**Kick-off: thick polished wafer disc, 2 inch size**

Thin-film and optics laboratories tell us that ordinary wafers bow under their coatings. They want a thick wafer disc with one mirror face, to coat, measure or use as a beam mirror. We expect to sell 2,000 a year, at a works cost of no more than 120 euros each.

**It must fit**
- 2 inch wafer pockets, 51.1 to 52.3 mm bore, flat floor.
- 2 inch optic mounts, 50.9 to 51.0 mm bore. It must drop in by hand with no more than 0.5 mm play on diameter. The floor corner may have a radius of up to 0.3 mm.
- The mount's retaining ring, centred on the bore, with a 46 mm opening and a soft washer. It needs at least 1 mm of flat margin all round. It screws down onto the disc and takes up to 10 mm of thickness.

**It must do**
- Carry a film pulling with 1,000 N per metre of width (1 micrometre at 1 GPa). The film may bow the central 40 mm by no more than 0.15 micrometres.
- Before coating, be flat within 1.5 micrometres over that 40 mm, with roughness under 2 nm Ra.
- Point its mirror face parallel to the seat within one arc minute.
- Absorb 100 W spread over the face, near room temperature on a cooled floor, with the front no more than 5 K warmer than the back.
- Weigh no more than 45 g, for rotating coating carriers.

**It must survive**
- Vacuum to 1e-9 mbar, a 200 C bake, and coating at up to 400 C.
- Isopropanol, peroxide baths, a dilute hydrofluoric acid dip and oxygen plasma.
- Gloved handling by the edge, without chipping.

Users must be able to tell the mirror side by eye. Materials, processes and suppliers are open.

The designer's answer:

**What bends the face**

In the mount the ring presses the disc straight onto the flat floor, which hardly bends it, and its weight is at most 0.45 N. The load that matters is the film, which pulls along one face and curls the disc. Over a radius r the bow is 3 x film force per width x r² / (M x t²), where t is the thickness and M is the modulus for stretching in two directions at once. Bow falls with the square of thickness, so thickness and material have to be chosen together.

The second load is heat. 100 W enters the front and leaves through the back, so conductivity counts. The acid dip, the vacuum and 400 C then rule out most ways of building the disc from several pieces.

**Which material carries film and heat**

I size three candidates at the bow limit of 0.15 micrometres.

- Fused silica polishes well, but with M about 88 GPa it needs 9.5 mm. At 1.4 W/m K, 100 W would then make the front about 350 K warmer than the back. Hydrofluoric acid also etches it.
- Silicon carbide needs only about 3.7 mm and carries heat well. On function it wins. It is so hard that lapping and polishing are slow, and that works against the 120 euro aim.
- Crystal silicon, with M about 180 GPa on a (100) face, needs 6.7 mm. It conducts 147 W/m K at room temperature, withstands the listed cleans, and is sold as grown rod.

I take silicon, as one single crystal. In cast silicon with many grains, each grain etches and polishes at its own rate, which leaves steps in the mirror.

**One solid piece, 8 mm thick**

A 1 mm disc would bow 64 times as much as an 8 mm one, about 6.7 micrometres. It could be bonded to a stiff backing, but the joint would have to survive 400 C, hard vacuum and the acid dip, and it would add a barrier to heat. A solid disc has no joint and no trapped space to outgas.

The bow limit sets a floor of 6.7 mm. The mass limit sets a ceiling of about 9.5 mm, since silicon of this diameter weighs 4.7 g per millimetre of thickness. I choose 8 mm, near the middle, with a tolerance of 0.25 mm either way:

- Bow: 3 x 1,000 N/m x (0.020 m)² / (180 GPa x (0.008 m)²) = 0.10 micrometres.
- Mass: 16.13 cm³ x 2.329 g/cm³ = 37.6 g.
- Heat: 100 W x 0.008 m / (147 W/m K x 0.00196 m²) = 2.8 K.

**A rim for two kinds of holder**

The optic mount is the tight one. A disc of 50.8 mm, the nominal 2 inch wafer diameter, leaves 0.1 mm in the smallest bore. If the disc is at 400 C and the mount still cold, the disc grows by about 0.07 mm and stays free. At the other end, 50.6 mm in a 51.0 mm bore gives 0.4 mm of play. So the limits are 50.6 and 50.8 mm, and the finished rim is aimed at 50.7 mm.

**Fully round, with no flat**

A standard 2 inch wafer has a flat 15.9 mm long to mark the crystal direction. On this disc it would cut 1.28 mm into the edge. Between the 46 mm ring opening and the chamfer on that side, only about 0.67 mm would remain, and less with the disc off centre. The ring needs 1 mm, so I leave the flat out. The price is that nothing on the disc shows the crystal direction within the face.

**Edges that survive gloves and corners**

Silicon is brittle, and a square edge chips. Both edges get a 0.4 mm chamfer at 45 degrees. The back one also leads the disc into the bore and clears the mount's 0.3 mm corner radius, so the back sits on the floor. Each face keeps a flat 49.9 mm across. A much wider chamfer would start to use up the ring's margin.

**Only the front is polished**

The back has to be flat and parallel, but it does not have to be a mirror. Leaving it lapped and etched saves a polishing run and gives the user a duller side to recognise. The rim and chamfers stay as etched too.

**Abrasive work, in batches**

At 2,000 a year I buy grown crystal rod and work it in batches without dedicated dies. Silicon chips under ordinary cutters, so every cut is abrasive.

1. Saw blanks from the rod, 51.54 x 8.94 mm, with roughly bevelled edges.
2. Grind both faces to 8.14 mm.
3. Grind the rim and both chamfers in one holding with a formed diamond wheel, to 50.74 mm. This comes before lapping, so that edge chips cannot scratch the faces. The chamfers are ground slightly wide, because the later steps narrow them.
4. Lap both faces at once to 8.06 mm. This makes them parallel, and it needs open faces without steps.
5. Etch all over in nitric and hydrofluoric acid, taking 0.02 mm from every surface. This removes the cracked layer and leaves 50.70 x 8.02 mm.
6. Polish the front with colloidal silica to 8.00 mm.

The crystal rod is the only thing bought for the disc itself.

**From polisher to box**

There is nothing to join. The disc is freed from its polishing carrier, stripped of wax, washed, rinsed and dried. Then diameter, thickness and flatness are measured and the front is inspected under a bright lamp. It is packed singly, mirror up, in a box that touches only its edge.

**Check against the brief**

- Mount fit: met, with 0.1 to 0.4 mm of play across all limits.
- Wafer pockets: met, with 0.3 to 1.7 mm of play.
- Corner radius: met, 0.4 mm chamfer against 0.3 mm.
- Ring margin: met. The smallest disc, pushed fully to one side, keeps 1.7 mm.
- Height: met, 8.25 mm at most.
- Film bow: met, 0.11 micrometres at the thinnest permitted disc, 7.75 mm.
- Mass: met, under 39 g at the largest permitted size.
- Front-to-back temperature: met if the disc stays near room temperature, at most 3.4 K, with the thickest disc and all 100 W entering through the ring's 46 mm opening.
- Flatness and roughness: to be tested. I ask the polisher for 1 micrometre and 1 nm.
- Parallelism: to be tested. I allow 0.01 mm of thickness variation, which over 49.9 mm is 0.7 arc minutes.
- Vacuum, bake and coating temperature: met by bare silicon with no joints or cavities.
- Cleaning: met for the listed media, with the acid dip kept free of oxidisers.
- Chipping in handling, and telling the sides apart: to be tested on the first batch.
- Works cost: not costed. Silicon instead of carbide, bought rod and a single polished face serve it.

Some weak spots remain. The 100 W itself bows the central 40 mm by about 0.2 micrometres, and more thickness would not reduce that. The contact between back and floor adds its own temperature step, largest in vacuum. So it isn't shown that the disc stays near room temperature under 100 W, and warmer silicon conducts less. Before release the step has to be worked out for the cooled floor, the etched back and the ring's pressure. The disc is too thick for wafer cassettes with a 4.76 mm slot pitch. Hot alkali, mixed nitric and hydrofluoric acid, and fluorine plasma attack it. Like any brittle crystal, it cracks if dropped, and a cracked disc is replaced.

design.py (build123d, millimetres) builds the pieces and their assembly, and ends with product, the parts list, where each made piece names the folder of its shop programs. Its other words: bodies: what moves as one, the first standing still; order: each copy with the way it comes from, and how far; yearly: how many are made in a year; spec: the ratings, loads, sizes and flows of such a product.

FILE: design.py
from build123d import *


NOMINAL_DIAMETER = 50.8  # 2 inch wafer diameter (SEMI M1)
DIAMETER_LIMITS = [50.6, NOMINAL_DIAMETER]  # +0/-0.2, to fit 2 inch optic mounts too
DIAMETER = sum(DIAMETER_LIMITS) / 2  # the finished rim lies in the middle of its tolerance
THICKNESS = 8  # extra thick and fully round, where a standard 2 inch wafer is 0.28 with a flat
FRONT_CHAMFER = 0.4  # at 45 degrees, keeps the edge from chipping
BACK_CHAMFER = FRONT_CHAMFER  # leads the rim into its holder


def make_wafer():
    """One silicon crystal: polished front on top, ground and etched rim, lapped and etched back on z = 0."""
    with BuildPart() as wafer:
        with BuildSketch():
            Circle(DIAMETER / 2)
        extrude(amount=THICKNESS)
        chamfer(wafer.faces().sort_by(Axis.Z)[-1].edges(), FRONT_CHAMFER)
        chamfer(wafer.faces().sort_by(Axis.Z)[0].edges(), BACK_CHAMFER)
    return wafer.part


if __name__ == "__main__":
    assembly = Compound(children=[
        Location((0, 0, 0)) * make_wafer(),  # Wafer-1
    ])

product = {
    "name": "Thick silicon wafer, 2 inch, polished on one side",
    "yearly": 2000,
    # Only the front is polished; rim, chamfers and back stay as etched
    "pieces": {"Wafer": {"folder": "wafer", "material": "crystal silicon", "finish": "polished silicon"}},
    "bodies": {"wafer": ["Wafer-1"]},
    "order": [{"put": ["Wafer-1"]}],
    "spec": {
        "size": [DIAMETER, DIAMETER, THICKNESS],
        "diameter_limits": DIAMETER_LIMITS,
        "grams": 37.6,
        "wafer": NOMINAL_DIAMETER,
        "mates": [["Wafer-1", f"wafer {NOMINAL_DIAMETER}"]],  # by diameter only: pockets and chucks, no cassette slots
        "vacuum": ["Wafer-1"],  # lies wholly in the vacuum and is no pressure wall
        "mbar": 1e-9,
        "bake_c": 200,
        "range_c": [20, 400],
        "wetted": ["Wafer-1"],
        "meets": ["isopropanol", "H2O2", "HF", "O2 plasma"],  # the HF is a dilute dip, free of oxidisers
    },
}
